A firm that hires out measuring cells needs a six-axis arm that carries a 3D scanner round castings, blades and pressed parts. A cell stays with a customer for some weeks, then it is unplugged, trucked and set up again by another crew. Operators change often, and the arm gets knocked, restarted in odd poses and run through two shifts in oil mist and grinding dust.

The arm steps from pose to pose and stands still for each scan. Reference dots on part and fixture tie the scans together; they spread wider than one scan sees. Nothing may hang where it can snag the part or cross the scanner's view, and no oil may reach the part.

The maker builds industrial arms, some thousands a year, which may share parts with this one. It has machining, gear cutting, sheet metal, moulding, finishing and assembly, and buys from foundries, gear makers and suppliers of drives, optics and electronics.

| Target or limit | Value |
|---|---|
| Yearly volume | 100 |
| Payload at the tool flange, scanner and its mount included | 20 kg |
| Reach, waist axis to wrist centre | 1,811 mm |
| Mass with mounting plate | at most 320 kg |
| Mounting plate, welded to the cell's pedestal | at most 420 mm square |
| Waist travel | at least 300° |
| Wrist bend with scanner on | at least 100° each way |
| Speed of every joint | at least 150°/s |
| Scanner's working distance | 450 to 600 mm |
| Pose repeat at the point aimed at, approached from any side | 3 mm |
| Power lost | every joint holds, fully loaded |
| Scanner and its moving lead | exchanged without opening an oil or grease space |
| Cabinet supply | three-phase 200 V; 90 V and 5 V DC; 24 V, at most 5 A, for the scanner |
| Cabinet plugs | heavy-duty 24B and 10B, M12 power, LC fibre |
| Safety | ISO 10218-1 |

**Design reasoning**

**What the stretched arm weighs on its shoulder**

The reach fixes the skeleton. I put the shoulder 150 mm in front of the waist axis, make the upper arm 790 mm, lift the forearm's axis 250 mm over the elbow and set the wrist centre 835 mm along it: 150 + 790 + √(250² + 835²) = 1,811.6 mm.

The worst static case is the arm held out level. My first estimates are 35 kg of upper arm at 0.4 m from the shoulder, 36 kg of elbow at 0.8 m, 10 kg of forearm at 1.25 m, 6 kg of wrist at 1.66 m and the 20 kg payload at 1.95 m. Together that is about 1,020 N m. A 12 N m motor through 166:1 at 85% gives 1,690 N m, and the reducer bears 1,584. So I leave out a balancing spring or cylinder, which would be one more thing to service.

The elbow needs about 330 N m by the same sum and has 600. The waist's motor lifts no weight; it works only against inertia. With the arm out that is about 170 kg m², so its 2,450 N m peak reaches 195°/s in about a quarter of a second.

An emergency stop I take as twice the peak torque. At the shoulder that is 7,920 N m. Over the 300 mm between the foot's screws it puts 13 kN into each of two M16, which have 23 mm of thread in a 25 mm plate. The plate is 370 mm square.

The same stop tries the reducers' screws. Those round the shoulder reducer grip an estimated 8,900 N m, 12% over the 7,920. But the fifteen M12 between its output and the upper arm grip only about 7,000, so alone they could slip and work loose. By the same sum the nine M12 under the waist's reducer grip about 5,060 N m, against twice its peak, 4,900. So 8 mm spring pins back up all three joints: four at 103 mm radius round the shoulder reducer, six at 70 mm at its output and six at 70 mm under the waist's. Each bears 21.4 kN in shear, which makes 8,800 N m for the four and 9,000 for either six. Evenly loaded, they hold the stop even without the screws' grip.

**Keeping cables out of the way**

At the waist the simple layout is a motor on the axis with the harness led round the outside. Round a 236 mm reducer, 300° of travel would need 0.62 m of slack sweeping about the base. I use a hollow reducer instead, with the motor 110 mm off the axis driving a hollow gear. The harness then rises through a 58 mm tube and twists in a slack turn inside the base.

At the wrist the choice is harder. A scanner lead outside the forearm would wrap round it as J4 and J6 turn. So the lead goes through the middle of forearm, wrist and flange, as far as the forearm's end in a dry liner of 35 mm bore. This rules out motors at the wrist: each is 140 mm long and would stand in the cable's way or out toward the part. The three wrist motors sit at the elbow. J4 turns a hollow spindle, and two nested tubes inside it carry J5 and J6 forward to a pair of slim shafts beside the liner.

The lead bears up to 200° from J4 and 270° from J6 over 1,235 mm, or 380° per metre. A jacketed cable would suffer, so it is two loose flexible cores and a thin fibre, with plugs at both ends. I treat it as a wear part.

**Turning the wrist through a crowded forearm**

Each shaft drives a 20:1 hypoid pair, bought lapped, through a pair of spur gears. A plain bevel pair of 3:1 would run cooler, but play in the spur gears behind it would reach the wrist divided by 3 instead of by 20. The price is friction. I count on 58% through the whole train, so J5 gives 1.9 × 78.1 × 0.58 = 86 N m. The payload, with its centre about 0.3 m from the wrist, needs 59. J4 carries the same 59 N m when the wrist is bent, and has 75. J6 bears 30 N m; a payload 100 mm off its axis needs 20.

The spindle's two angular-contact bearings stand back to back, so their lines of pressure meet the axis 63 mm apart. A tilt of 680 N m in a controlled stop, an estimate still to be tested, loads each with 11 kN; an emergency stop would load them more, and whether they bear that has to be worked out.

Our spur gears are hobbed and then hardened, without ground flanks, so the J4 meshes need play: 0.07 and 0.05 mm at a 60 mm radius, plus the gearhead's share, or 7.6 minutes of arc. An eccentric idler stud and an eccentric pinion cap set the meshes at the tightest place of a turn.

**Iron below, aluminium above**

Base, turret and upper arm are cast iron, which is stiffer than aluminium and holds the large screws of the reducers. From the elbow on the castings are A356: each kilogram there costs at least 7.8 N m at the shoulder, and iron would weigh 2.7 times as much. All of these are sand castings. Patterns suit a hundred a year, and cores make the hollow arm and forearm. They ask for draft, mostly 1 to 2°, rounded edges and about 3 mm of stock on seats.

The harness's tie brackets, the elbow's lid and the cable cover are laser-cut and bent sheet. The motor covers are moulded ABS, 3 mm thick. Their moulds make sense only because our other arms can use the same covers.

Motors, reducers, gearhead, bearings, seals and hypoid and bevel pairs are bought. With one joint moving at a time, the fastest motor runs at 4,920 rpm, at the elbow, against 5,000 allowed. When J5 bends, J6's motor must turn too, so the controller has to slow the two where they move together at speed.

**A scanner that must not bend**

Two cameras stand 122 mm either side of the projector and lean in by 13°, so that all three axes meet at 530 mm. A third camera on the far side records the dots, which spread beyond the measuring cameras' field. I could mount the optics on the housing, but the housing takes the knocks. So the measuring cameras and the projector sit on one 15 mm aluminium beam, screwed and dowelled to a rail in the cast back. Ten kelvin of warming would move the cameras apart by 244 × 23·10⁻⁶ × 10 = 0.056 mm, so the 60 W projector stands on insulating washers and has its own fan. The scanner must still be calibrated warm, and again after a knock, which can reach the beam through the back.

**Stops, building and service**

A hardened block under the turret meets a dog on the base at about 171° either way. Backward, a rubber-sleeved pin on the upper arm meets a pillar on the turret at 102°, and its steel does so 2° later. Forward, at the elbow and at the three wrist joints, only the controller limits travel. At shoulder and elbow those limits must be safety-rated before any arm is released, so that a fault in the controller can't drive the arm on past them; how far it still runs while it stops, and what this asks of encoders and cabinet, has to be worked out.

The arm is built from the base up. Forearm, gearbox and wrist are assembled on the bench and bolted to the elbow as one. The harness and the covers come last. To change the scanner, a fitter removes four M6 screws and two plugs; the lead then draws out through the liner once the elbow's covers are off, its two plugs there are parted and its tie is cut.

**Check against the brief**

- Payload 20 kg: the drives meet it at the worst pose. Scanner and mount are estimated at 18 to 20 kg, so nothing is left over; to be weighed.
- Reach: met, 1,811 mm.
- Mass: met by estimate, 286 kg; to be weighed.
- Plate: met, 370 mm square.
- Waist travel: met, 340°.
- Wrist bend: the joint itself has 140°, but the scanner meets the forearm at about 115°; to be tested.
- Speed: the gearing gives it; the slowest joint is the shoulder, at 175°/s. Lifting the stretched arm at 150°/s takes 1,020 × 2.6 / 0.85 = 3.1 kW from a 2.7 kW motor for a moment. Its torque curve must allow 7.2 N m at 4,150 rpm, or a stronger motor is needed; to be tested.
- Working distance: met, 530 mm.
- Pose repeat: J4's play alone gives 0.0022 × 700 = 1.5 mm at the point aimed at; the other joints' play has to be added up, and the sum of all joints is to be tested.
- Power lost: all six motors have spring-applied brakes. The shoulder's must hold 1,020 / 166 = 6.1 N m, the elbow's 330 / 164 = 2.0 and J4's 59 / 43.6 = 1.4. Their ratings must be asked of the maker; to be tested.
- Exchange: met; lead and scanner lie outside every oil and grease space.
- Supply and plugs: met; the scanner draws 3.7 of 5 A, and the base has 24B, 10B, M12 power and LC inlets.
- ISO 10218-1: missed until the safety-rated limits at shoulder and elbow are worked out; the rest is to be assessed, above all the five joints without full hard stops.
- Oil and dust: lip seals, O-rings and sealant close each gear space; to be tested. Missed at the scanner, whose fans cool it through open vents: it needs filters, which count toward the payload, and its cooling worked out with them.
- Trucking and restarts: a battery box keeps the encoders' positions while the cabinet is off; how the arm is propped on the truck is still to be settled.
- Two shifts: the life of gears, bearings and wrist lead isn't shown yet; it must be calculated, and the lead's tested.
- Nothing that can snag: missed; the wrist lead and the harness's loops lie partly open.

The weak spots are these. The J5 hypoid would lock itself if its friction doubled from 0.1 to 0.2, so its oil matters, and the friction with it must be measured before release. And the wrist lead will wear; between forearm and flange it also lies open for about 270 mm, and it loops out behind the gearbox and behind the scanner. A part could snag it there, as it could the harness's open loops beside shoulder and elbow. The brief forbids that, so lead and loops must be covered or guarded before any arm goes to a customer. Whether the covers and guards have room through the full travel, and leave the wrist its 100° of bend, has to be tried; any that sit on the scanner must be weighed with it.

The model that follows doesn't have the covers, guards, scanner filters and safety-rated limits yet.

design.py (build123d, millimetres) builds the pieces and their assembly, and ends with product, the parts list, where each made piece names the folder of its shop programs. Its other words: bodies: what moves as one, the first standing still; joins: how the copies of a body hold; joints: a tree, each at 0 in the pose drawn; couples: gears, screws, belts and cables; order: each copy with the way it comes from, and how far; show: about six seconds of the product at work; stands: false if it is held, hung or bolted down; mounted: what a wall, door or bench holds; yearly: how many are made in a year; spec: the ratings, loads, sizes and flows of such a product; drives: what moves each axis; tools: tool points with their payload; harnesses: wires and cables with their ends, holds and runs, cut to length. Part 1 of 6:

FILE: design.py
"""Six-axis hollow-wrist arm (20 kg, reach 1811) that carries a fringe-projection 3D scanner."""

import math
from collections import defaultdict, namedtuple
from contextlib import contextmanager
from functools import cache

from build123d import *


# ---------------------------------------------------------------- how sizes are written
# Each link has x forward, z up and its origin on its joint. A level is a distance along the normal of
# one of three planes; SIDE levels count from the arm's middle toward the upper arm. Round pieces lie along z.
PLAN, SIDE, END = Plane.XY, Plane.XZ, Plane.YZ

# A machined feature: the tool comes from the side `way` of `level`.
Cut = namedtuple("Cut", "kind plane level way points d depth")
# A screwed joint: its face lies at `level`, the heads bear `grip` further toward `way`, sunk by `sink`, on the kind of washer that it names.
Bolts = namedtuple("Bolts", "size length level way grip sink points head washers", defaults=["Screw", None])
# Dowels that stand half in each of two pieces which meet at `level`.
Dowels = namedtuple("Dowels", "d length level points")
Motor = namedtuple("Motor", "flange pilot pilot_h circle screw plate stator brake encoder shaft shaft_l shaft_tap")
# A gear's teeth are thinned by `thin`; the two of a mesh add up to its backlash.
Gear = namedtuple("Gear", "module teeth width thin", defaults=[0.04])
Ring = namedtuple("Ring", "bore outer width")
# A pinion that passes `offset` beside its wheel's axis; the wheel's teeth stand between two radii and point toward `way`.
Hypoid = namedtuple("Hypoid", "offset way radii head needle")

PITCH = {3: 0.5, 4: 0.7, 5: 0.8, 6: 1, 8: 1.25, 10: 1.5, 12: 1.75, 16: 2}
CLEARANCE = {3: 3.4, 4: 4.5, 5: 5.5, 6: 6.6, 8: 9, 10: 11, 12: 13.5, 16: 18}
HEAD = {3: 5.5, 4: 7, 5: 8.5, 6: 10, 8: 13, 10: 16, 12: 18, 16: 24}  # ISO 4762; the black ones are of class 12.9
COUNTERBORE = {3: 6.5, 4: 8, 5: 9.5, 6: 11, 8: 15, 10: 17.5, 12: 20, 16: 34}
HEX_KEY = {3: 2.5, 4: 3, 5: 4, 6: 5, 8: 6, 10: 8, 12: 10, 16: 14}
BUTTON = {3: (5.7, 1.65, 2), 4: (7.6, 2.2, 2.5), 5: (9.5, 2.75, 3), 8: (14, 4.4, 5)}  # ISO 7380: head, height, key
KEY = {12: (4, 1.5), 14: (5, 2), 24: (8, 3)}  # DIN 6885 by shaft: width, height over the shaft
WASHER = {"Washer": {5: Ring(5.3, 10, 1), 6: Ring(6.4, 12, 1.6), 10: Ring(10.5, 20, 2)},  # ISO 7089
          "Toothed washer": {4: Ring(4.3, 8, 0.5), 5: Ring(5.3, 10, 0.6), 6: Ring(6.4, 11, 0.7), 8: Ring(8.4, 15, 0.8)},  # DIN 6798 A; it cuts through the coat, and so earths what it clamps
          "Bonded seal": {5: Ring(5.7, 9, 1)}}
NUT = {5: (8, 4.7), 10: (16, 8.4)}  # ISO 4032: across flats, height
SEAL_TAPER = {45: (41.6, 4), 50: (46.4, 4), 65: (61, 5.5)}  # DIN 3760 by shaft: diameter at the end, length
INSERT = Ring(5, 6, 5)  # heat-set, for plastics
SPRING_PIN_WALL, SPRING_PIN_TAPER, SPRING_PIN_SLIT = 1.5, 1.8, 1  # ISO 8752, 8 across, as fitted
DOWEL_PLAY = 3  # a dowel's slot is so much longer than wide
DRAFT, STOCK, LEAD_IN, SLIP, PILOT_PLAY, TIGHT, SNUG, KEY_PLAY = 1.5, 3, 0.5, 0.04, 0.12, 0.06, 0.02, 0.3
CENTRE, PLUG, BEND_K, SHIM = [(0, 0)], 6, 0.38, 0.5  # shims are chosen at assembly, from 0.2 to 0.8


def polar(radius, angles, centre=(0, 0)):
    return [(centre[0] + radius * math.cos(math.radians(a)), centre[1] + radius * math.sin(math.radians(a))) for a in angles]


def circle_of(radius, count, first=0):
    return polar(radius, [first + 360 * i / count for i in range(count)])


def grid(us, vs):
    return [(u, v) for u in us for v in vs]


def about_u(*half):
    """The corners of an outline that is symmetric about its first axis."""
    return [*half, *((u, -v, *r) for u, v, *r in reversed(half) if v)]


def about_v(*half):
    return [*half, *((-u, v, *r) for u, v, *r in reversed(half) if u)]


def oblong(u0, v0, u1, v1, r=0):
    return [(u0, v0, r), (u1, v0, r), (u1, v1, r), (u0, v1, r)]


def axis_at(plane, point):
    return Plane(plane.from_local_coords(point), plane.x_dir, plane.z_dir)


def spot(plane, point, level, way=1, turn=0):
    """A place on a level, its z toward `way`."""
    return plane.location * Pos(*point, level) * Rot(0, 0, turn) * Rot(0 if way > 0 else 180, 0, 0)


def stepped(start, outside, inside=()):
    """Half section (r, z) of a turned piece from rows of (diameter, level where it ends); outer corners get a lead-in."""
    def flank(rows):
        return [p for (d, z1), z0 in zip(rows, [start, *(z for _, z in rows)]) for p in ((d / 2, z0), (d / 2, z1))]

    corners, section = flank(outside) + flank(inside or [(0, outside[-1][1])])[::-1], []
    for a, b, c in zip(corners[-1:] + corners, corners, corners[1:] + corners[:1]):
        convex = (b[0] - a[0]) * (c[1] - b[1]) > (b[1] - a[1]) * (c[0] - b[0])
        size = min(LEAD_IN, math.dist(a, b) * 0.4, math.dist(b, c) * 0.4)
        section += [tuple(q + (p - q) * size / math.dist(n, b) for p, q in zip(n, b)) for n in (a, c)] if convex and b[0] and size > 0.1 else [b]
    return section


def tapered(section, d, end):
    """The half section with the taper over which a lip seal goes onto the land `d`, at the level where the piece ends."""
    (small, length), way = SEAL_TAPER[d], 1 if end == min(z for _, z in section) else -1
    moved = {(d / 2 - LEAD_IN, end): (small / 2, end), (d / 2, end + way * LEAD_IN): (d / 2, end + way * length)}
    return [moved.get((round(r, 2), round(z, 2)), (r, z)) for r, z in section]


def faced(plane, level, way, window, depth=2 * STOCK):
    return Cut("face", plane, level, way, oblong(*window), 0, depth)


def bores(plane, level, way, *rows, points=CENTRE):
    """A stepped bore from rows of (kind, diameter, level where it ends): a seat fits something, a room only clears it."""
    starts = [level, *(row[2] for row in rows)]
    return [Cut(kind, plane, z0, way, points, d, abs(z1 - z0)) for (kind, d, z1), z0 in zip(rows, starts)]


def tapped(bolts, plane=PLAN):
    return [Cut("tap", plane, bolts.level, bolts.way, bolts.points, bolts.size, bolts.length - bolts.grip + 2 * PITCH[bolts.size])]


def cleared(bolts, plane=PLAN, counterbore=None):
    seat = bolts.level + bolts.way * bolts.grip
    sink = Cut("sink", plane, seat + bolts.way * bolts.sink, bolts.way, bolts.points, counterbore or COUNTERBORE[bolts.size], bolts.sink)
    return [sink] * bool(bolts.sink) + [Cut("drill", plane, seat, bolts.way, bolts.points, CLEARANCE[bolts.size], bolts.grip)]


def dowel_holes(dowels, plane, way):
    return Cut("ream", plane, dowels.level, way, dowels.points, dowels.d, dowels.length / 2 + 1)


def dowel_slot(dowels, plane, way, toward=(0, 0)):
    """The last dowel's slot points at what else places the piece, a pilot or the first dowel, so that their distance may scatter."""
    (u0, v0), (u1, v1) = toward, dowels.points[-1]
    slot, r, reach = Pos(u1, v1) * Rot(0, 0, math.degrees(math.atan2(v0 - v1, u0 - u1))), dowels.d / 2, (dowels.d + DOWEL_PLAY) / 2
    corners = [(*tuple((slot * Pos(u, v)).position)[:2], radius) for u, v, radius in oblong(-reach, -r, reach, r, r - 0.01)]
    return dowel_holes(dowels, plane, way)._replace(kind="pocket", points=corners, d=0)


def hole_and_slot(dowels, plane, way):
    return [dowel_holes(dowels._replace(points=dowels.points[:1]), plane, way), dowel_slot(dowels, plane, way, dowels.points[0])]


def port(plane, level, way, points, depth, size=PLUG):
    """A passage for grease or oil, tapped at its mouth for a sunk plug."""
    return [Cut("tap", plane, level, way, points, size, size + 3), Cut("drill", plane, level, way, points, size - PITCH[size], depth)]


def motor_bolts(motor, level, way):
    size, length = motor.screw
    return Bolts(size, length, level, way, motor.plate, 0, circle_of(motor.circle / 2, 4, 45))


def shaft_bolt(motor, face, seat, length):
    """The screw that draws a gear onto the tapped end of a motor's shaft (DIN 332 D)"""
    return Bolts(motor.shaft_tap[0], length, face + motor.shaft_l, 1, seat - face - motor.shaft_l, 0, CENTRE)


def centres(a, b):
    return a.module * (a.teeth + b.teeth) / 2


def other_leg(hypotenuse, leg):
    return math.sqrt(hypotenuse ** 2 - leg ** 2)


# ---------------------------------------------------------------- axes
SHOULDER_X, SHOULDER_Z, UPPER_ARM, ELBOW_RISE, FOREARM, WRIST = 150, 525, 790, 250, 835, 100
BASE_TURN = -90  # the base's front faces -y
POSE = {"J1": 115, "J2": -35, "J3": -86, "J4": 15, "J5": 78, "J6": 23}
# J3 is counted here from the upper arm. The controller counts it from the horizon, J3 - J2, and uses -185 to 273 of that: 458 degrees.
# With this scanner on, the cell keeps J5 within about 115 degrees either way: beyond that the scanner meets the forearm.
TRAVEL = {"J1": (-170, 170), "J2": (-100, 160), "J3": (-90, 215), "J4": (-200, 200), "J5": (-140, 140), "J6": (-270, 270)}
SPEED = {"J1": 195, "J2": 175, "J3": 180, "J4": 360, "J5": 360, "J6": 550}
J2_AXIS = axis_at(SIDE, (SHOULDER_X, SHOULDER_Z))  # on the turret
J3_AXIS = axis_at(SIDE, (0, UPPER_ARM))  # on the upper arm
J4_AXIS = axis_at(END, (0, ELBOW_RISE))  # on the elbow
J5_AXIS = axis_at(SIDE, (FOREARM, 0))  # on the forearm

# ---------------------------------------------------------------- motors, gears, bearings and seals
LARGE = Motor(130, 110, 5, 145, (8, 25), 12, 140, 45, 30, 24, 50, (8, 19))  # 2.7 kW, 12 N m, peak 36
MEDIUM = Motor(80, 70, 3, 90, (6, 20), 9, 120, 38, 26, 14, 35, (5, 12.5))  # 1.2 kW, 4.4 N m, peak 13
SMALL = Motor(60, 50, 3, 70, (5, 16), 7, 88, 30, 22, 14, 30, (5, 12.5))  # 0.6 kW, 1.9 N m, peak 5.7
J1_RATIO, J2_RATIO, J3_RATIO, GEARHEAD_RATIO, HYPOID_RATIO = 36.75, 166, 164, 10, 20
J1_PINION, CENTRE_GEAR = Gear(2, 24, 16), Gear(2, 86, 14)
# Shims set J6's lapped bevels to 1.8 minutes of arc. The elbow's hobbed and hardened gears run out by up to 0.05 each, so its eccentrics are set at the tightest
# place of a turn: on average 0.07 at the hollow gears and 0.05 at the J4 pinion, 7.6 minutes of arc at J4 with the gearhead
FINE = 0.01
J4_PINION, MOTOR_PINION, IDLER, HOLLOW_GEAR = Gear(1.25, 22, 12, FINE), Gear(1.25, 24, 12, 0.08), Gear(1.25, 88, 12), Gear(1.25, 96, 12, 0.03)
TRANSFER_WIDTH = 10
TRANSFER_GEAR = {"J5": Gear(1, 74, TRANSFER_WIDTH), "J6": Gear(1, 80, TRANSFER_WIDTH)}
SHAFT_GEAR = {"J5": Gear(1, 50, TRANSFER_WIDTH), "J6": Gear(1, 44, TRANSFER_WIDTH)}
SHAFT_PINION, WRIST_GEAR = Gear(1, 27, 12), Gear(1, 39, 12)
BEVEL_WHEEL, BEVEL_RING = Gear(2, 46, 9, FINE), Gear(2, 38, 9, FINE)
HYPOID_MODULE, HYPOID_STARTS, HYPOID_FLANK = 1, 3, 25  # left-handed
HUB_LENGTH, SET_SCREW = 24, 4  # of the small keyed gears
MOTOR_HUB, KEY_SET_BACK, CHIP_HOLE = 24, 8, 5.5  # the wrist pinions' hub; a motor's key ends so far behind its shaft's end; a blind keyway runs out into a cross hole
# The spindle's two 71916 AC (25 degrees) stand back to back, so that their lines of pressure meet the J4 axis 63 apart.
CENTRE_BEARING, SPINDLE_BEARING, ROLLER_BEARING = Ring(80, 100, 10), Ring(80, 110, 16), Ring(60, 90, 13)
J5_TUBE_BEARING, J6_TUBE_BEARING, NESTED_BEARING = Ring(60, 78, 10), Ring(45, 58, 7), Ring(50, 65, 7)
IDLER_BEARING, CROSS_BEARING, LARGE_NEEDLE, SMALL_NEEDLE = Ring(15, 35, 11), Ring(15, 35, 11.75), Ring(20, 26, 16), Ring(15, 21, 16)  # NUP 202, 30202, HK 2016, HK 1516
TAIL_BEARING, SHAFT_BEARING, PINION_BEARING = Ring(12, 24, 6), Ring(15, 32, 9), Ring(17, 40, 13.25)  # 6901, 6002, 30203
TAPER = {CROSS_BEARING: (11, 10), PINION_BEARING: (12, 11)}  # widths of cone and cup
J1_SEAL, J4_SEAL, WRIST_SEAL, TAIL_SEAL = Ring(65, 85, 10), Ring(110, 125, 7), Ring(70, 80, 5), Ring(50, 58, 4)
J5_TUBE_SEAL, NESTED_SEAL, J6_TUBE_SEAL, SHAFT_SEAL = Ring(60, 70, 7), Ring(50, 62, 7), Ring(45, 60, 8), Ring(15, 26, 7)
BULKHEAD_SEAL, REAR_SHAFT_SEAL = Ring(45, 52, 4), Ring(15, 24, 7)
# Shims set preload and backlash, and leave each ring of a crossed roller bearing 0.02 proud, so that it is clamped.
SPINDLE_SHIM, PINION_SHIM, CROSS_SHIM, BEVEL_SHIM = Ring(80.1, 89, SHIM), Ring(34, 39.9, SHIM), Ring(15.1, 21, SHIM), Ring(52.2, 59, SHIM)
OUTER_SHIM, INNER_SHIM = Ring(82, 89.9, SHIM), Ring(60.1, 68, SHIM)
WAVE_WASHER, J5_WAVE_WASHER, WAVE_SHEET = Ring(50, 57.6, 2.5), Ring(71, 77.6, 3), 0.6  # both are 1.5 higher when free
LOCK_NUT, LOCK_NUT_PITCH = Ring(60, 80, 11), 2  # KM 12
CORD, GROOVE = 2, (2.6, 1.6)  # O-rings and their face grooves
J1_RING, J2_RING, J3_RING, PORT_RING = 160, 40, 74, 8  # bores of the O-rings on the carriers' faces; J1's lies outside its screws
# Flat joints without an O-ring get flange sealant; plugs and screws get thread sealant, which locks them too

# ---------------------------------------------------------------- base and J1
FOOT, FOOT_H, BASE_H, BASE_PAD, BASE_WALL, BASE_ROOF = 343, 20, 250, 256, 15, 222
CONE_R, BASE_ROOM_R, BASE_FLAT, BASE_BACK = (169, 141), 156, 154, -174
BASE_BOX, BASE_WINDOW = (86, 226), oblong(-65, 42, 65, 196, 8)  # half width and height; the opening behind the connector plate
ANCHORS = Bolts(16, 45, 0, 1, 22, 4, grid((-150, 150), (-150, 150)))
PEDESTAL, PEDESTAL_T, PEDESTAL_HOLE = 370, 25, 240  # the top plate of the pedestal
J1_CASE_D, J1_CASE_Z, J1_PILOT, J1_CARRIER_D, J1_SPIGOT, J1_TOP = 236, 260, 196, 176, 96, 323
TUBE_Z, TUBE_TOP, TUBE_BORE, TABLE_Z, CENTRE_GEAR_Z = 238, 377, 58, 315, 334
TUBE_BOLTS = Bolts(5, 12, TUBE_Z, 1, 5, 0, circle_of(40, 4, 45))
CLUSTERS = (30, 150, 270)  # where the posts of a reducer's carrier stand
J1_CARRIER_BOLTS = Bolts(12, 70, BASE_PAD, 1, 52, 15, polar(68, [c + a for c in CLUSTERS for a in (-19, 0, 19)]))
PIN_ANGLES = [c + a for c in CLUSTERS for a in (46, 74)]  # between the screws of a carrier
J1_PINS = Dowels(8, 16, BASE_PAD, polar(70, PIN_ANGLES))  # spring pins, as at J2 and J3; they back up the screws in an emergency stop
J1_CASE_BOLTS = Bolts(10, 65, TABLE_Z, 1, 49, 14, polar(108, (22, 36, 144, 162, 180, 198, 216, 232, 244, 288, 299, 311)))  # tightened to 73 N m
# Grease goes in beside the J1 pinion, down through the reducer, and out by a channel under the carrier and a plug in the base's side.
DRAIN_ANGLE, DRAIN_R, DRAIN_Z, DRAIN_MOUTH, DRAIN_PLUG = 210, 72, 236, 143.5, 10
CENTRE_GEAR_BOLTS = Bolts(5, 16, CENTRE_GEAR_Z, 1, 8.5, 5.5, circle_of(50, 6))
DOG_X, DOG_Z, DOG_HALF, DOG_SUNK, DOG_H = (119, 139), 250, (34, 9), 16, 24  # its foot fills a pocket in the base, which takes the blow
DOG_BOLTS = Bolts(8, 20, DOG_Z - DOG_SUNK, 1, 8, 8, grid([sum(DOG_X) / 2], (-24, 24)))
PLATE_BOLTS = Bolts(5, 16, BASE_BACK, -1, 5, 0, grid((-74, 74), (38, 122, 206)), "Button screw")
Inlet = namedtuple("Inlet", "at cutout screws")
INLETS = {"Power": Inlet((-41, 119), (35, 112), grid((-16, 16), (-65, 65))),  # heavy-duty bulkhead housings, sizes 24B and 10B
          "Signal": Inlet((41, 92), (35, 65), grid((-16, 16), (-41.5, 41.5)))}
SCANNER_INLET, FIBRE_INLET, PANEL_HOLE, BATTERY_AT, BATTERY_SCREWS = (0, 63), (0, 88), 16.4, (26, 174), grid((-28, 28), [0])
EARTH_COLLAR, LUG_T = 5, 1
# The harness is tied to angle brackets: a foot toward +x, and a leg up z that is waisted where the tie lies.
TIE_T, TIE_FOOT, TIE_HALF, TIE_WAIST, TIE_HEIGHT = 3, 26, 14, (9, 8), {"Long": 100, "Short": 50, "Lead": 26}
WAIST_REACH = 19  # the waist bracket's foot is longer by this, so that it holds the harness on the J1 axis
TIE_EYE = (6, 9)  # a hole for leads that cross the leg, and how far below the waist it lies
BRACKET_SCREWS = Bolts(5, 12, 0, 1, TIE_T, 0, grid([17], (-7, 7)), washers="Toothed washer")
BASE_BRACKET = Pos(0, 110) * Rot(0, 0, 90)

# ---------------------------------------------------------------- turret and J2
TURRET_PARTING, TABLE_R, TABLE_TOP, MOTOR_PAD, MOTOR_SEAT_END, DISC_R = 42, 150, 368, 385, -177, 113
J1_MOTOR_AXIS = axis_at(PLAN, (0, centres(J1_PINION, CENTRE_GEAR)))
J1_MOTOR_BOLTS = motor_bolts(LARGE, MOTOR_PAD, 1)
TURRET_WALL = [(-33, 300, 0), (203, 300, 0), (203, 378, 40), (252, 482, 30), (150, 620, 20), (62, 585, 30), (10, 522, 12), (5, 447, 12), (-33, 428, 8)]
TURRET_BLOCK = [(66, 300, 0), (201, 300, 0), (201, 379, 40), (249, 482, 20), (66, 500, 10)]
J2_FACE, J2_MOTOR_FACE, J2_CASE_D, J2_PILOT, J2_CARRIER_D, J2_OUTPUT = 62, -15, 224, 190, 160, 110
J2_MOTOR_BOLTS = motor_bolts(LARGE, J2_MOTOR_FACE, -1)
J2_CASE_BOLTS = Bolts(8, 35, J2_FACE, 1, 21, 0, circle_of(103, 24))  # at 37 N m they grip 8900 N m; an emergency stop gives 7920
HUB_BOLTS = Bolts(12, 40, J2_OUTPUT, 1, 20, 4, polar(61, [c + a for c in CLUSTERS for a in (-30, -10, 10, 30)]) + polar(38, CLUSTERS))
J2_CASE_PINS, HUB_PINS = Dowels(8, 16, J2_FACE, circle_of(103, 4, 7.5)), Dowels(8, 16, J2_OUTPUT, polar(70, PIN_ANGLES))
STOP_Z, STOP_X, STOP_RIB_T, STOP_RIB_H = 325, (-152, -122), 4, 52
STOP_BOLTS = Bolts(10, 30, STOP_Z, -1, 12, 0, grid([-139], (-24, 24)))
STOP_DOWELS = Dowels(8, 16, STOP_Z, grid((-144, -130), [0]))
TURRET_PLUG = Bolts(8, 10, 68, 1, 0, 0, [(19, 484)], "Button screw")
J1_PLUG, SEAT_RECESS = Bolts(8, 10, -168, -1, 0, 0, [(-24, 349)], "Button screw"), -148  # J1's grease inlet, and the floor of the recess that it lies in
J2_STOP, STOP_HEAD = -102, (-49, 11)  # where the bumper meets the turret (its steel pin does 2 degrees on), and the face's ends from that point
LIFT_LUGS, LIFT_FACE = grid((-62, 62), [331]), 152
SHELL, LUG, MOULD_DRAFT = 3, 5, 0.6  # wall of the moulded motor covers, and the thickness of the lugs that take their brass inserts
COVER_CORNER, SHUT_OFF = 1.5 * SHELL, 3  # their least outside radius, and the lean of the edges along which the halves of their moulds shut
SHUT_SLOPE = math.tan(math.radians(SHUT_OFF))
COVER_FRONT, COVER_SEAM, COVER_BACK, COVER_TOP, COVER_FOOT = 250, 198, -88, 640, 376
COVER_TOE, COVER_LOW, COVER_END, COVER_GAP = 216, 620, 246, 1
J1_HOOD = [(COVER_BACK - 4, -120, 50), (112, -120, 50), (112, COVER_END - 3, 50), (-56, COVER_END - 3, 50), (COVER_BACK - 4, 190, 50)]  # plans of its two humps
J2_HOOD = [(COVER_BACK, -110, 50), (COVER_FRONT + 7, -110, 50), (COVER_FRONT + 7, 198, 50), (220, COVER_END, 50), (-48, COVER_END, 50), (COVER_BACK, 188, 50)]
COVER_FRONT_BOLTS = Bolts(5, 10, COVER_FRONT - SHELL, 1, SHELL, 0, grid([31], (496, 554)), "Button screw")  # both on the upright face
COVER_FOOT_BOLTS = Bolts(5, 12, COVER_FOOT, 1, SHELL, 0, grid([-126], (-2, 36)), "Button screw")
COVER_SEAM_BOLTS = Bolts(5, 12, COVER_LOW - SHELL - 0.15, 1, SHELL + 0.1, 0, grid([COVER_SEAM + 7], (60, 165)), "Button screw")
TURRET_BRACKETS = {name: Pos(at) * Rot(0, 0, 180) for name, at in (("Waist", (-37, 0, MOTOR_PAD)), ("Short", (-94, -62, COVER_FOOT)))}

# ---------------------------------------------------------------- upper arm and J3
ARM_PARTING, ARM_INNER, ARM_OUTER, ARM_WALL, HUB_FACE, HUB_R, HUB_RELIEF = 126, 118, 205, 6, 105, 115, 30
ARM_OUTLINE = about_v((96, -101, 95), (113, 62, 150), (77, 225, 300), (71, 450, 1500), (75, 670, 500), (84, 775, 150), (84, 873, 83))
ARM_PROFILE = [(-100, -130, 0), (-100, 900, 0), (-168, 900, 0), (-ARM_OUTER, 730, 300), (-ARM_OUTER, 100, 150), (-156, -130, 0)]
ARM_ROOM = about_v((92, 108, 15), (70, 225, 300), (64, 450, 1500), (68, 690, 20))
HUB_RECESS = about_v((79, -79, 78), (80, 64, 16))
CORE_HOLES, CORE_HOLE_D = grid([0], (215, 420, 625)), 32
HUB_PLUGS = Bolts(8, 10, 146, 1, 0, 0, polar(61, (-30, 210)), "Button screw")
BUMPER_SEATS, BUMPER_FACE, BUMPER, BUMPER_SUNK, LUG_TOP = grid((-40, 40), [160]), ARM_INNER - 2, Ring(28, 40, 28), 20, 888  # a rubber sleeve on a steel pin
BUMPER_BOLT = Bolts(8, 50, BUMPER_FACE + BUMPER_SUNK, -1, 39, 9, BUMPER_SEATS[:1])
DUCT_Z, DUCT_HALF, DUCT_TOP_HALF, DUCT_H, DUCT_T, DUCT_CORNER = (166, 660), 54, 26, 34, 1.5, 4
DUCT_BOLTS = Bolts(8, 12, ARM_OUTER, 1, DUCT_T, 0, grid((-44, 44), (212, 616)), "Button screw", "Toothed washer")
DUCT_SPARES, DUCT_TIES = grid((-44, 44), (234, 594)), (258, 566)
DUCT_HOLES = Cut("drill", PLAN, DUCT_T, 1, DUCT_BOLTS.points + DUCT_SPARES, CLEARANCE[DUCT_BOLTS.size], DUCT_T)
DUCT_TIE_HOLES = Cut("drill", PLAN, DUCT_H, 1, grid((-15, 15), DUCT_TIES), 6, DUCT_T)
CLAMP_T, CLAMP_STAND, CLAMP_HALF, CLAMP_LENGTH = 3, 32, 33, 74
CLAMP_STARTS = {"Clamp plate": (162, -1), "Bent clamp plate": (664, 1)}  # where each begins, and the way it points
CLAMP_SCREW, CLAMP_TIES, CLAMP_PITCH, CLAMP_BEND, CLAMP_FLARE = 15, (38, 66), 19, 47, 14
CLAMP_BOLTS = Bolts(4, 45, ARM_OUTER, 1, CLAMP_STAND + CLAMP_T, 0, grid((-CLAMP_PITCH, CLAMP_PITCH), [z + way * CLAMP_SCREW for z, way in CLAMP_STARTS.values()]), washers="Toothed washer")
J3_FACE, J3_CASE_D, J3_PILOT, J3_CARRIER_D, J3_OUTPUT = 114, 164, 134, 122, 78
J3_CASE_BOLTS = Bolts(6, 25, J3_FACE, -1, 14, 0, circle_of(74, 24))  # at 15.6 N m they grip 3500 N m; an emergency stop gives 3000

# ---------------------------------------------------------------- elbow and J4
ELBOW_FACE, ELBOW_OUTER = 52, 82
ELBOW_BACK, REDUCER_ROOM = 91, 76  # the housing is thick where it carries the forearm, and is cut back to this radius round the reducer
ELBOW_OUTLINE = [(-80, -62, 50), (60, -72, 30), (186, 34, 15), (186, 164, 8), (90, 164, 8), (88, 140, 10), (62, 108, 20), (-48, 104, 20), (-80, 30, 60)]
ELBOW_POCKETS = ([(112, 44, 6), (160, 44, 6), (160, 96, 6), (112, 96, 6)], [(112, 108, 6), (160, 108, 6), (160, 154, 6), (112, 154, 6)])
ELBOW_EYES, EYE_FACE = grid((-30, 40), [108]), 96
J3_CARRIER_BOLTS = Bolts(10, 30, J3_OUTPUT, -1, 13, 13, polar(51, [q + a for q in range(0, 360, 90) for a in (-14, 14)]), washers="Washer")
J3_PINS = Dowels(8, 16, J3_OUTPUT, polar(52, (34, 146, 214, 326)))  # spring pins, which give where the holes of housing and reducer differ
J3_MOTOR_BOLTS = motor_bolts(MEDIUM, ELBOW_FACE, -1)
GEARBOX_BOLTS = Bolts(10, 40, ELBOW_FACE, 1, 25, 15, grid((101, 171), (84, 115, 146)))
OIL_WALL_THREAD = 16.5  # the holes of the last two stop short of the gearbox's oil
GEARBOX_BACK, MOTOR_WALL, GEAR_FLOOR, LID_FACE, LID_T, LID_FRONT = 86, 127, 136, 183, 13, 228
GEARBOX_HEAD = about_v((46, 166, 8), (81, 208, 8), (81, 298, 8), (46, 339, 8))
LID_NOSE = about_v((34, 178, 6), (69, 224, 6), (69, 284, 6), (34, 321, 6))
GEARBOX_LOBE = [(-55, 36, 8), (104, 36, 25), (140, 104, 25), (140, 178, 25), (70, 250, 8), (-55, 250, 8)]
GEAR_ROOM = [(-22, 54, 20), (82, 54, 20), (128, 146, 20), (62, 204, 10), (66, 316, 64), (-66, 316, 64), (-64, 212, 50), (-29, 190, 8), (-29, 110, 20)]
IDLER_AT = (30, ELBOW_RISE - other_leg(centres(IDLER, HOLLOW_GEAR), 30))
PINION = {"J6": MOTOR_PINION, "J4": J4_PINION, "J5": MOTOR_PINION}
MOTOR_AT = {joint: polar(centres(IDLER, gear), [angle], IDLER_AT)[0] for (joint, gear), angle in zip(PINION.items(), (-115, -60, 3))}
GEAR_PLANE = {"J6": 138, "J5": 153, "J4": 168}
GEARHEAD, GEARHEAD_FLANGE, GEARHEAD_PILOT, GEARHEAD_FLOAT = 44, 45, 20, 0.4  # it follows its pinion before its screws are tightened
J4_PINION_BOLTS = Bolts(4, 12, -1, 1, 5, 0, circle_of(18.5, 8))  # from the motor wall
STUD_THROW, STUD_ENDS, STUD_NUT, CAP_THROW, CAP_D = 0.2, (12, 14), 10, 0.5, 36  # the two eccentrics
STUD_AT, CAP_AT = (IDLER_AT[0] - STUD_THROW, IDLER_AT[1]), (MOTOR_AT["J4"][0] - CAP_THROW, MOTOR_AT["J4"][1])
CAP_CIRCLE, CAP_ANGLES = 24, (90, 210, 330)
CAP_RING, CAP_GROOVE, STUD_COLLAR = 33, (190, 192.8), 24  # each eccentric turns in an O-ring: round the cap's spigot, under the stud's collar
CAP_BOLTS = Bolts(5, 16, LID_FACE + LID_T + 1, 1, 7, 0, polar(CAP_CIRCLE, CAP_ANGLES), washers="Washer")  # the washers bridge the cap's slots
WRIST_MOTOR_BOLTS = motor_bolts(SMALL, MOTOR_WALL, -1)
GEARHEAD_BOLTS = WRIST_MOTOR_BOLTS._replace(length=60, grip=SMALL.plate + GEARHEAD)
LID_BOLTS = Bolts(6, 20, LID_FACE, 1, 8, 7, [(-40, 68), (-40, 130), (-10, 45), (40, 45), (114, 86), (124, 172)])
LID_TIE_BOLTS = Bolts(6, 70, LID_FACE, -1, 58, 41, grid((-62, 62), [295]) + [(71, 226), (-70, 226)])
LID_DOWELS, ELBOW_DOWELS = Dowels(6, 16, LID_FACE, [(0, 326), (15, 45)]), Dowels(10, 24, ELBOW_FACE, grid((101, 171), [56]))
BACK_PLATE_BOLTS = Bolts(4, 10, GEARBOX_BACK, -1, 2, 0, grid((-66, 66), [262]) + grid((-38, 38), [184]), "Button screw")
FOREARM_BACK, SPINDLE_BORE, SPINDLE_SPIGOT = 230, 62, 84
J4_GEAR_BOLTS = Bolts(4, 16, LID_FACE - 3, -1, 7.5, 4.5, circle_of(36, 8))
J4_GEAR_DOWEL = Dowels(5, 10, J4_GEAR_BOLTS.level, polar(35.5, [22.5]))
SPINDLE_BOLTS = Bolts(5, 16, FOREARM_BACK, -1, 5, 6, circle_of(49, 8, 22.5), washers="Bonded seal")  # their heads stand in the oil
ELBOW_COVER = [(-76, -150, 42), (108, -150, 52), (108, -74, 6), (-76, -74, 6)]
ELBOW_COVER_ENDS, ELBOW_HOOD_FAR, ELBOW_RIM = (70, -142), -138, -79
ELBOW_HOOD = [*ELBOW_COVER[:2], (108, 30, 4), (122, 30, 7), (122, 72, 8), (-98, 72, 8), (-98, 10, 30), (-76, -42, 30)]
MOTOR_HOOD = [(-99, 30, 0), (123, 30, 0), (120, 180, 5), (-20, 180, 12), (-97, 112, 30)]  # from the side
MOTOR_HOOD_END = [(-60, 20), (142.6, 20), (140.2, 200), (65, 200), (64, 150, 2), (20, 113, 2), (-60, 113)]
ELBOW_COVER_BOLTS = Bolts(5, 40, ELBOW_FACE, 1, 34, 6, [(-48, 86), (66, 95)])
ELBOW_LID_T, LID_TAB, LID_TABS = 2, (12, 13), [Location(at, turn) for at, turn in (((19, -150), -90), ((108, -92), 0), ((-76, -97), 180))]  # width and depth of its tabs
ELBOW_LID_AT = SIDE.offset(ELBOW_COVER_ENDS[0] - ELBOW_LID_T).location
ELBOW_LID_BOLT = Bolts(4, 8, 2 - SHELL, 1, SHELL + 0.15, 0, [(0, -7)], "Button screw")
ELBOW_SEAM, ELBOW_GAP = 44, 0.5  # at the far wall, from which the seam falls toward the elbow housing
ELBOW_SEAM_BOLTS = Bolts(5, 12, ELBOW_COVER_ENDS[1] + SHELL, -1, SHELL + 0.2, 0, grid((-45, 55), [ELBOW_SEAM + 10]), "Button screw")
ELBOW_TAB_BOLT = Bolts(5, 12, ELBOW_FACE, -1, SHELL, 0, [(-86, -62)], "Button screw")
ELBOW_BRACKET = spot(SIDE, (-22, 78), ELBOW_FACE, -1)
GUARD = [(112, 30, 4), (112, -92, 4), (150, -98, 20), (261, -91, 3), (236, -20, 10), (236, 30, 6)]
GUARD_BOLTS = Bolts(6, 16, ELBOW_FACE, -1, 4, 0, [(122, 2), (152, 22)], washers="Toothed washer")
GUARD_TIES, GUARD_SLOPES = [(208, -30), (135, -48)], (35, 0)  # where the harness is tied, and how it lies there

# ---------------------------------------------------------------- forearm
FOREARM_FRONT, FOREARM_SIDE, FOREARM_WALL, BULKHEAD, FRONT_WALL = 578, 92, 6, (408, 432), 560
FOREARM_ROWS = {  # level: the upper corners (y, z) of the section
    FOREARM_BACK - STOCK: ((-62, 27), (-27, 62), (0, 63), (27, 62), (62, 27)),
    295: ((-71, 29), (-33, 66), (-4, 67), (26, 62), (61, 26)),
    332: ((-96, 30), (-56, 68), (-20, 70), (24, 60), (59, 25)),
    376: ((-96, 62), (-92, 72), (-36, 70), (22, 56), (57, 24)),
    FOREARM_FRONT + STOCK: ((-96, 62), (-92, 72), (-36, 70), (14, 36), (38, 15))}
FOREARM_WINDOW = about_u((361, 26, 8), (385, 56, 8), (FRONT_WALL, 56, 0.5))
SIDE_COVER = about_u((331, 27, 12), (376, 71.5, 20), (FOREARM_FRONT - 1.5, 71.5, 4))
SIDE_COVER_CROWN, SIDE_COVER_RIM, CROWN = about_u((405, 10, 6), (421, 21, 8), (FOREARM_FRONT - 2.5, 21, 3)), 101, 117
SIDE_COVER_BOLTS = Bolts(5, 16, FOREARM_SIDE, 1, 5.5, 22, [*grid([352], (-33, 33)), *grid((380, 445, 510, 568), (-64, 64)), (569, 0)])
TRANSFER_PLANE = {"J5": 380, "J6": 394}
BULKHEAD_SEAL_SEAT, J6_TUBE_END = BULKHEAD[0] + 13, BULKHEAD[0] + 17
SHAFT_Z = {"J5": 20, "J6": -20}
HYPOID = {"J5": Hypoid(22, 1, (44, 55), (-54, -38), LARGE_NEEDLE), "J6": Hypoid(-22, -1, (30, 39.5), (-37, -18), SMALL_NEEDLE)}
SHAFT_Y = -other_leg(centres(TRANSFER_GEAR["J5"], SHAFT_GEAR["J5"]), SHAFT_Z["J5"])
PINION_Y = SHAFT_Y - other_leg(centres(SHAFT_PINION, WRIST_GEAR), HYPOID["J5"].offset - SHAFT_Z["J5"])
SHAFTS, PINIONS = grid([SHAFT_Y], SHAFT_Z.values()), grid([PINION_Y], [pair.offset for pair in HYPOID.values()])
WRIST_MESH, SHAFT_END = (606, 618), 12
SHAFT_KEYS, KEY_LENGTH = (TRANSFER_PLANE["J5"] + HUB_LENGTH / 2, WRIST_MESH[1] - HUB_LENGTH / 2), 16

# ---------------------------------------------------------------- wrist
WRIST_BACK, WRIST_R, WRIST_INNER, WRIST_SEAT, WRIST_ROOM, PINION_STOP = 634, 68, 58, 108, 112, 778
BEAM_SECTION = about_u((-CROWN, 30, 40), (-SIDE_COVER_RIM, 72, 6), (-36, 70, 6))
# The gear plate is a cup: its floor holds the drive shafts' seals, and the wrist body closes it all round.
GEAR_POCKET, GEAR_POCKET_FLOOR = about_u((-113, 44, 21), (-41, 44, 12)), 590
GEAR_PLATE_BOLTS = Bolts(8, 60, FOREARM_FRONT, 1, 44, 12, grid((-82, -54), (-53, 53)))
WRIST_OUTER_BOLTS = Bolts(8, 65, WRIST_BACK, -1, 47, 9, grid([-99.5], (-51, 51)))  # driven along the forearm before its cover goes on
WRIST_INNER_BOLTS = Bolts(6, 30, WRIST_BACK, 1, 14, 0, grid([-44], (-63, 63)), washers="Washer")  # driven from the front past the J5 hub
FOREARM_DOWELS, WRIST_DOWELS = Dowels(6, 16, FOREARM_FRONT, grid([-68], (-62, 62))), Dowels(6, 16, WRIST_BACK, grid([-91], (-64, 64)))
SEAM_SCREWS = Bolts(5, 6, FOREARM_FRONT, -1, 0, 0, [(-108, 11), (-97.5, 63)], "Button screw")  # the first closes the oil level hole
PINION_CONES, PINION_NUT = WRIST_BACK + SHIM + PINION_BEARING.width, 10  # where the two cones on a pinion meet
RETAINER_BOLTS = Bolts(6, 20, WRIST_BACK, -1, 8, 0, [(-106, 0), (-70, 0), *grid([-68], (-37, 37))])
TILT_FACE, TILT_DISC, TILT_BACK, TILT_FRONT, BARREL_R, BEVEL_ROOM = 43, (60, 26), 28, 85, (46, 54), 97
J5_WHEEL_FACE, J6_WHEEL_BACK, SPLINE = WRIST_INNER + ROLLER_BEARING.width + SHIM, 108, Gear(0.75, 18, 22)  # DIN 5480 15 x 0.75 x 18
J5_RING_BOLTS = Bolts(4, 10, WRIST_INNER, -1, 2.5, 4.5, circle_of(51.5, 6, 30))
J5_HUB_BOLTS = Bolts(4, 10, TILT_FACE, 1, 2.5, 4.5, polar(54, range(45, 360, 45)))
J5_WHEEL_BOLTS = Bolts(5, 14, 74, 1, 4, 4, circle_of(24, 8))
J5_HUB_DOWEL, J5_WHEEL_DOWEL = Dowels(5, 10, TILT_FACE, polar(54, [157.5])), Dowels(5, 10, J5_WHEEL_BOLTS.level, polar(24, [22.5]))
WHEEL_WASHER = Ring(6.4, 17, 3)  # DIN 6340; it bridges the splined bore of the J6 hypoid wheel
J6_WHEEL_BOLT = Bolts(6, 16, J6_WHEEL_BACK, 1, WHEEL_WASHER.width, 0, CENTRE)
J6_RING_BOLTS = Bolts(4, 10, TILT_FRONT, 1, 3, 4, circle_of(49.5, 8, 22.5))
WRIST_SHIELD = [(-81, 19, 3), (-55, 45, 80), (-12, WRIST_R, 45), (WRIST_R, WRIST_R, WRIST_R - 0.5)]  # half the cover's outline
WRIST_COVER_BOLTS = Bolts(4, 8, WRIST_SEAT, 1, 2.5, 12, [(-68, 6), *grid([-56], (-36, 36)), *polar(62, (-90, -48, -17, 17, 48, 90))])  # two stand aside for the needle bearings
WRIST_PLUG = Bolts(8, 10, 119, 1, 0, 12, polar(45, [105]), "Button screw")
FACET_AT, FACET_ANGLE = (3, 131), 17  # the flat on the wrist cover's nose
TOOL_BOLTS = Bolts(5, 14, WRIST, 1, 8, 0, circle_of(40, 8))
TOOL_D, TOOL_PILOT, WRIST_BORE, FLANGE_BORE, TOOL_DOWEL = 90, 50, 46, 45, Dowels(5, 10, WRIST, polar(40, [22.5]))

# ---------------------------------------------------------------- scanner: levels along END count from the wrist centre; it looks along SIDE
ADAPTER_END, CRADLE_PLATE, SCANNER_FLOOR, SCANNER_MID, SCANNER_ROOF = 178, 186, 203, 287, 371
OPTICS = axis_at(SIDE, (SCANNER_MID, 0))
ADAPTER_FLANGE, CRADLE_BORE = 9, 54
ADAPTER_BOLTS = Bolts(6, 20, ADAPTER_END, -1, ADAPTER_FLANGE, 0, circle_of(61, 6, 30))
CHANNEL, BUSH, LEAD_D = 14, (52, 66), 5  # the lead leaves the cradle backward through a channel, in which a bush grips it
CRADLE = about_u((-86, 134, 8), (30, 146, 20), (72, 96, 20))
CRADLE_BOLTS = Bolts(6, 20, SCANNER_FLOOR, -1, 9, 8, grid((-28, 38), (-108, 108)))
FRAME_BACK, FRAME_FRONT, SCANNER_FACE, SCANNER_WALL = -60, 52, 110, 4
FRAME = about_u(*about_v((81, 250, 8), (63, 270, 8), (0, 277, 300)))
FRONT = about_u(*about_v((76, 238, 7), (60, 255, 7), (0, 259, 300)))
FRAME_ROOM = about_u(*about_v((79, 42, 4), (71, 51, 4), (71, 69, 4), (79, 78, 4), (79, 90, 4), (71, 99, 4), (71, 122, 4), (76, 134, 4), (76, 226, 4), (64, 234, 6), (50, 265, 5), (0, 271, 300)))
FRAME_WINDOW = oblong(-64, -236, 64, 236, 12)
FRONT_ROOM = about_u(*about_v((71, 228, 4), (58, 240, 4)))
BACK_BOLTS = Bolts(4, 12, FRAME_BACK, -1, 4, 17, grid((-66, 66), (-252, 252)) + grid((-76, 76), (-60, 60)))
FRONT_BOLTS = Bolts(4, 60, FRAME_FRONT, 1, 53, 6, grid((-58, -32, 32, 58), (-247, 247)))
VENTS, VENT = [s * z for s in (-1, 1) for z in (156, 178, 200, 222)], (38, 16)
VENT_LEVEL, RIB_PITCH, RIB_H = 80, 17, 15
CAMERA_Z, POINTER_Z, POINTER_D, POINTER_SEAT, STAND_OFF = 122, 216, 16, 9, 530  # the axes of cameras and pointers meet the projector's at the stand-off
WEB_ENDS = [(-65, 71), (-65, 137), (-33, 170), (33, 170), (65, 137), (65, 71)]
WEB_SCREWS = Bolts(3, 4, SCANNER_FACE, 1, 0, 0, [(u, side * v) for side in (-1, 1) for u, v in WEB_ENDS], "Button screw")
COLLAR_SCREWS = WEB_SCREWS._replace(level=SCANNER_FACE + 1, points=grid((-65, 65), [0]))
BEAM_FACE, BEAM_T, BEAM_BACK = 329, 15, -50
BEAM = about_u((-84, 230, 6), (-24, 230, 6), (-24, 172, 10), (-BEAM_BACK, 140, 6))
BEAM_BOLTS = Bolts(6, 25, BEAM_BACK, -1, 13, 18, grid([BEAM_FACE + BEAM_T / 2 - SCANNER_MID], (-119, 7, 119)))
BEAM_DOWELS = Dowels(5, 10, BEAM_BACK, grid([BEAM_BOLTS.points[0][0]], (-85, 85)))
INSULATOR = Ring(5.3, 15, 4)  # four of them keep the projector's heat out of the beam
PROJECTOR_BOLTS = Bolts(5, 20, BEAM_FACE - INSULATOR.width, 1, 9 + INSULATOR.width, 6, grid((-60, 8), (-35, 35)))
PROJECTOR_BACK, COOLER_AT = -40, (-7, 0)  # a fan on its fins blows their heat out through the back
BACK_SOCKETS, BACK_SEAT = {"Scanner inlet": (-53, -51), "Fibre inlet": (-53, -17)}, -63
CAMERA_BACK, CAMERA_FRONT, CAMERA_SCREWS = -90, -28, grid((-18, 18), (-78, -42))  # along its axis from the scanner's face
FAN, FANS, FAN_SCREWS = (50, 15), grid([-54], (-201, 201)), grid((-20, 20), (-20, 20))
BOARD, BOARD_AT, LINK_AT, MODULE_SCREWS = (100, 64), (-10, 196), (-10, -196), grid((-45, 45), (-27, 27))
PLUS_FOOT, PLUS_MID, PLUS_FACE, PLUS_SEAM, PLUS_LEAD = 392, 435, 120, 88, (18, 76)
BRACKET_BOLTS = Bolts(6, 20, SCANNER_ROOF, 1, 10, 11, grid((-28, 38), (-114, 114)))
PLUS_BOLTS = Bolts(5, 20, PLUS_FOOT, -1, 12, 9, grid((-30, 20), (-40, 40)))


# ================================================================ features that many pieces share
def outline(corners):
    """A sketch from corners (u, v, radius)."""
    with BuildSketch() as sketch:
        area = sum(a[0] * b[1] - a[1] * b[0] for a, b in zip(corners, corners[1:] + corners[:1]))
        Polygon(*[c[:2] for c in (corners if area > 0 else corners[::-1])], align=None)
        for u, v, *radius in corners:
            if radius and radius[0]:
                fillet(sketch.vertices().sort_by_distance((u, v, 0))[0], radius[0])
    return sketch.face()


def disc(radius, at=(0, 0)):
    with BuildSketch() as sketch:
        with Locations(at):
            Circle(radius)
    return sketch.face()


def slab(plane, face, start, end, mode=Mode.ADD):
    """Extrudes a sketch between two levels."""
    extrude(plane.offset(start) * face, end - start, dir=plane.z_dir, mode=mode)


def drafted(plane, face, parting, *ends, edge=0, draft=DRAFT):
    """A cast body that tapers from its parting level to each end, where its edge is rounded."""
    with BuildPart() as body:
        for end in ends:
            way = 1 if end > parting else -1
            start = plane.offset(parting) * face
            extrude(start if way > 0 else -start, abs(end - parting), taper=draft)
            if edge:
                fillet(body.faces().sort_by(Axis(plane.origin, plane.z_dir * way))[-1].edges(), edge)
    return body.part


def turned(section, plane=PLAN):
    with BuildPart() as body:
        revolve(plane * (Plane.XZ * outline(section)), Axis(plane.origin, plane.z_dir))
    return body.part


def rod(plane, d, start, end, at=(0, 0), mode=Mode.ADD):
    slab(plane, disc(d / 2, at), start, end, mode)


def hole_section(cut):
    r, deep = cut.d / 2, -cut.depth
    if cut.kind == "tap":
        core, floor = r - PITCH[cut.d] / 2, deep - 2 * PITCH[cut.d]
        return [(0, 0), (r, 0), (r, deep), (core, deep), (core, floor), (0, floor)]
    if cut.kind == "taper":  # of 30 degrees, for an O-ring that slides in
        return [(0, 0), (r + cut.depth * math.tan(math.radians(30)), 0), (r, deep), (0, deep)]
    if cut.kind == "seat":
        return [(0, 0), (r + LEAD_IN, 0), (r, -LEAD_IN), (r, deep), (0, deep)]
    return [(0, 0), (r, 0), (r, deep), (0, deep)]

def machine(cuts):
    """Takes faces, pockets, bores and holes off the piece in hand."""
    flats, holes = [], []
    for cut in cuts:
        if cut.kind in ("face", "pocket"):
            flats.append(Solid.extrude(cut.plane.offset(cut.level) * outline(cut.points), cut.plane.z_dir * cut.way * cut.depth * (1 if cut.kind == "face" else -1)))
        else:
            tool = Solid.revolve(Plane.XZ * Face(Wire.make_polygon(hole_section(cut))), 360, Axis.Z)
            holes += [spot(cut.plane, p, cut.level, cut.way) * tool for p in cut.points]
    for tools in filter(None, (flats, holes)):
        add(tools, mode=Mode.SUBTRACT)


def gland(plane, level, way, d):
    """The step at a seat's mouth in which an O-ring lies round the spigot."""
    return Cut("room", plane, level, way, CENTRE, d + 2 * GROOVE[0], GROOVE[1])


def face_groove(bore, level, way, at=(0, 0)):
    add(turned(oblong(bore / 2 - SLIP / 2, level - way * GROOVE[1], bore / 2 + GROOVE[0], level), axis_at(PLAN, at)), mode=Mode.SUBTRACT)


def shifted(points, by):
    return [(u + by[0], v + by[1], *r) for u, v, *r in points]


def tooth_flank(module, teeth, thin):
    """Radius and half angle of an involute tooth (20 degrees), from root to tip."""
    pitch = module * teeth / 2
    base, root, tip = pitch * math.cos(math.radians(20)), pitch - 1.25 * module, pitch + module

    def involute(r):
        angle = math.acos(min(base / r, 1))
        return math.tan(angle) - angle

    half, first = (math.pi * module / 2 - thin) / (2 * pitch) + involute(pitch), max(base, root)
    return [(r, math.degrees(half - involute(r))) for r in [root] * (root < base - 0.1) + [first if root < base - 0.1 else root, (first + tip) / 2, tip]]


@cache
def toothed(gear):
    """The outline of a spur gear, a tooth on +x."""
    flank, step = tooth_flank(gear.module, gear.teeth, gear.thin), 360 / gear.teeth
    with BuildLine() as tooth:
        for side in (-1, 1):
            points = [polar(r, [side * a])[0] for r, a in flank]
            ThreePointArc(*points[-3:])
            if len(points) > 3:
                Line(*points[:2])
        Line(*polar(flank[-1][0], (-flank[-1][1], flank[-1][1])))
        Line(*polar(flank[0][0], (flank[0][1], step - flank[0][1])))
    return Face(Wire([edge.rotate(Axis.Z, step * i) for i in range(gear.teeth) for edge in tooth.edges()]))


def tip_d(gear):
    return gear.module * (gear.teeth + 2)


def keyway(bore, start, end):
    width, height = KEY[bore]
    slab(PLAN, outline(oblong(0, -width / 2, bore / 2 + height + KEY_PLAY, width / 2)), start, end, Mode.SUBTRACT)


def keyseat(shaft, middle):
    width, height = KEY[shaft]
    return Cut("pocket", END, shaft / 2, 1, oblong(-width / 2, middle - KEY_LENGTH / 2, width / 2, middle + KEY_LENGTH / 2, width / 2 - 0.01), 0, width - height)


def fitted_key(shaft, start, end):
    width, height = KEY[shaft]
    slab(PLAN, outline(oblong(0, -width / 2, shaft / 2 + height, width / 2)), start, end)


Wheel = namedtuple("Wheel", "gear start section bore set_screw cuts floor run_out", defaults=[None, None, (), None, None])  # the last two: where a blind bore and its keyway end


def keyed_wheel(gear, bore, hub, length=HUB_LENGTH):
    """A small gear with its teeth at z = 0, a keyway, and a set screw across its hub: (level, hub diameter)."""
    section = stepped(0, [(tip_d(gear), gear.width), (hub, length - 1), (bore + 2 * KEY[bore][1], length)], [(bore, length)])
    return Wheel(gear, 0, section, bore, (length - 6.5, hub))


def blind_bore(wheel):
    """The bore that bottoms on a motor's shaft, and the cross hole into which its keyway runs out."""
    mouth, hub = min(z for _, z in wheel.section), MOTOR_HUB / 2
    return Cut("ream", PLAN, mouth, -1, CENTRE, wheel.bore, wheel.floor - mouth), Cut("drill", END, hub, 1, [(0, wheel.run_out)], CHIP_HOLE, hub - wheel.bore / 2 + 1)


def spur_gear(wheel):
    with BuildPart() as gear:
        levels = [z for _, z in wheel.section]
        slab(PLAN, toothed(wheel.gear), min(levels) - 1, max(levels) + 1)
        add(turned([(r + 0.02 * (r >= tip_d(wheel.gear) / 2), z) for r, z in wheel.section]), mode=Mode.INTERSECT)
        if wheel.bore:
            keyway(wheel.bore, min(levels), wheel.run_out or max(levels))
        if wheel.floor:
            machine(blind_bore(wheel))
        if wheel.set_screw:
            rod(SIDE, SET_SCREW, 0, wheel.set_screw[1], (0, wheel.set_screw[0]), Mode.SUBTRACT)
        machine(wheel.cuts)
    return gear.part


# ================================================================ base and J1
PEDESTAL_HOLES = Cut("drill", PLAN, 0, 1, circle_of(138, 4, 45), 8, PEDESTAL_T)  # it is held by them on the mill
PEDESTAL_PLATE_CUTS = [*tapped(ANCHORS), PEDESTAL_HOLES]


def pedestal_outline():
    return outline(oblong(-PEDESTAL / 2, -PEDESTAL / 2, PEDESTAL / 2, PEDESTAL / 2, 6)) - disc(PEDESTAL_HOLE / 2)


def make_pedestal_plate():
    with BuildPart() as plate:
        slab(PLAN, pedestal_outline(), -PEDESTAL_T, 0)
        machine(PEDESTAL_PLATE_CUTS)
    return plate.part


def base_flat(inset):
    slab(SIDE, outline([(BASE_FLAT + 2 - inset, -STOCK), (200, -STOCK), (200, BASE_H), (BASE_FLAT - 4 - inset, BASE_H)]), -100, 100, Mode.SUBTRACT)


def base_form():
    """The outside as cast, with its stock."""
    with BuildPart() as form:
        add(turned([(0, 0), (CONE_R[0], 0), (CONE_R[0], FOOT_H - 1), (CONE_R[1], BASE_H, 9), (97, BASE_H, 3), (95, BASE_PAD + STOCK), (0, BASE_PAD + STOCK)]))
        base_flat(0)
        add(drafted(PLAN, outline(oblong(-FOOT / 2, -FOOT / 2, FOOT / 2, FOOT / 2, 21)), -STOCK, FOOT_H, edge=3))
        add([drafted(PLAN, disc(16, p), FOOT_H - 1, ANCHORS.grip + STOCK) for p in ANCHORS.points])
        add(drafted(PLAN, outline(oblong(BASE_BACK - 7, -BASE_BOX[0] - 4, -80, BASE_BOX[0] + 4, 7)), -STOCK, BASE_BOX[1], edge=2.5, draft=1.1))
        add(drafted(PLAN, outline(oblong(112, -44, DOG_X[1] + 5, 44, 12)), BASE_H - 70, DOG_Z + STOCK))
    return form.part


def base_core():
    with BuildPart() as core:
        add(turned([(0, -STOCK), (BASE_ROOM_R, -STOCK), (CONE_R[1] - BASE_WALL + 3, BASE_ROOF, 20), (0, BASE_ROOF)]))
        base_flat(BASE_WALL)
        slab(END, outline(BASE_WINDOW), BASE_BACK - 30, -80)
        slab(END, outline(oblong(-100, -STOCK, 100, BASE_H)), BASE_BACK - 30, BASE_BACK)
    return core.part


DOG_FOOT, DOG_POST = oblong(DOG_X[0], -DOG_HALF[0], DOG_X[1], DOG_HALF[0], 7), oblong(DOG_X[0] + 1, -DOG_HALF[1], DOG_X[1] - 1, DOG_HALF[1], 2)
DOG_POCKET = oblong(DOG_X[0] - SLIP, -DOG_HALF[0] - SLIP, DOG_X[1] + SLIP, DOG_HALF[0] + SLIP, 6.5)
DRAIN = Plane(Rot(0, 0, DRAIN_ANGLE))
BASE_PORT = port(Plane(DRAIN.location * END.location), DRAIN_MOUTH, 1, [(0, DRAIN_Z)], DRAIN_MOUTH - DRAIN_R + 2, DRAIN_PLUG)
ROOF_EARTH = Cut("tap", PLAN, BASE_ROOF, -1, [(-90, 0)], 5, 7)
BASE_CUTS = [
    faced(PLAN, 0, -1, (-190, -180, 180, 180)), faced(PLAN, BASE_PAD, 1, (-100, -100, 100, 100)), faced(PLAN, DOG_Z, 1, (106, -48, 148, 48)), cleared(ANCHORS)[0],
    Cut("pocket", PLAN, DOG_Z, 1, DOG_POCKET, 0, DOG_SUNK),
    *bores(PLAN, BASE_PAD, 1, ("seat", J1_SPIGOT, TUBE_Z), ("room", TUBE_BORE, BASE_ROOF - 1)),
    Cut("pocket", DRAIN, BASE_PAD, 1, oblong(J1_SPIGOT / 2 - 10, -7, DRAIN_R + 6, 7, 6.5), 0, BASE_PAD - TUBE_Z - TUBE_BOLTS.grip),
    Cut("sink", DRAIN, TUBE_Z + TUBE_BOLTS.grip, 1, [(DRAIN_R - 2, 0)], 11, 12),
    *tapped(TUBE_BOLTS), *tapped(J1_CARRIER_BOLTS), dowel_holes(J1_PINS, PLAN, 1), *tapped(DOG_BOLTS), cleared(ANCHORS)[1]]
BASE_HOLES = Cut("drill", PLAN, -STOCK, -1, grid((-112, 112), (-157, 157)), 8, FOOT_H + STOCK)  # it is held by them on the mill
BASE_BACK_CUTS = tapped(PLATE_BOLTS, END)
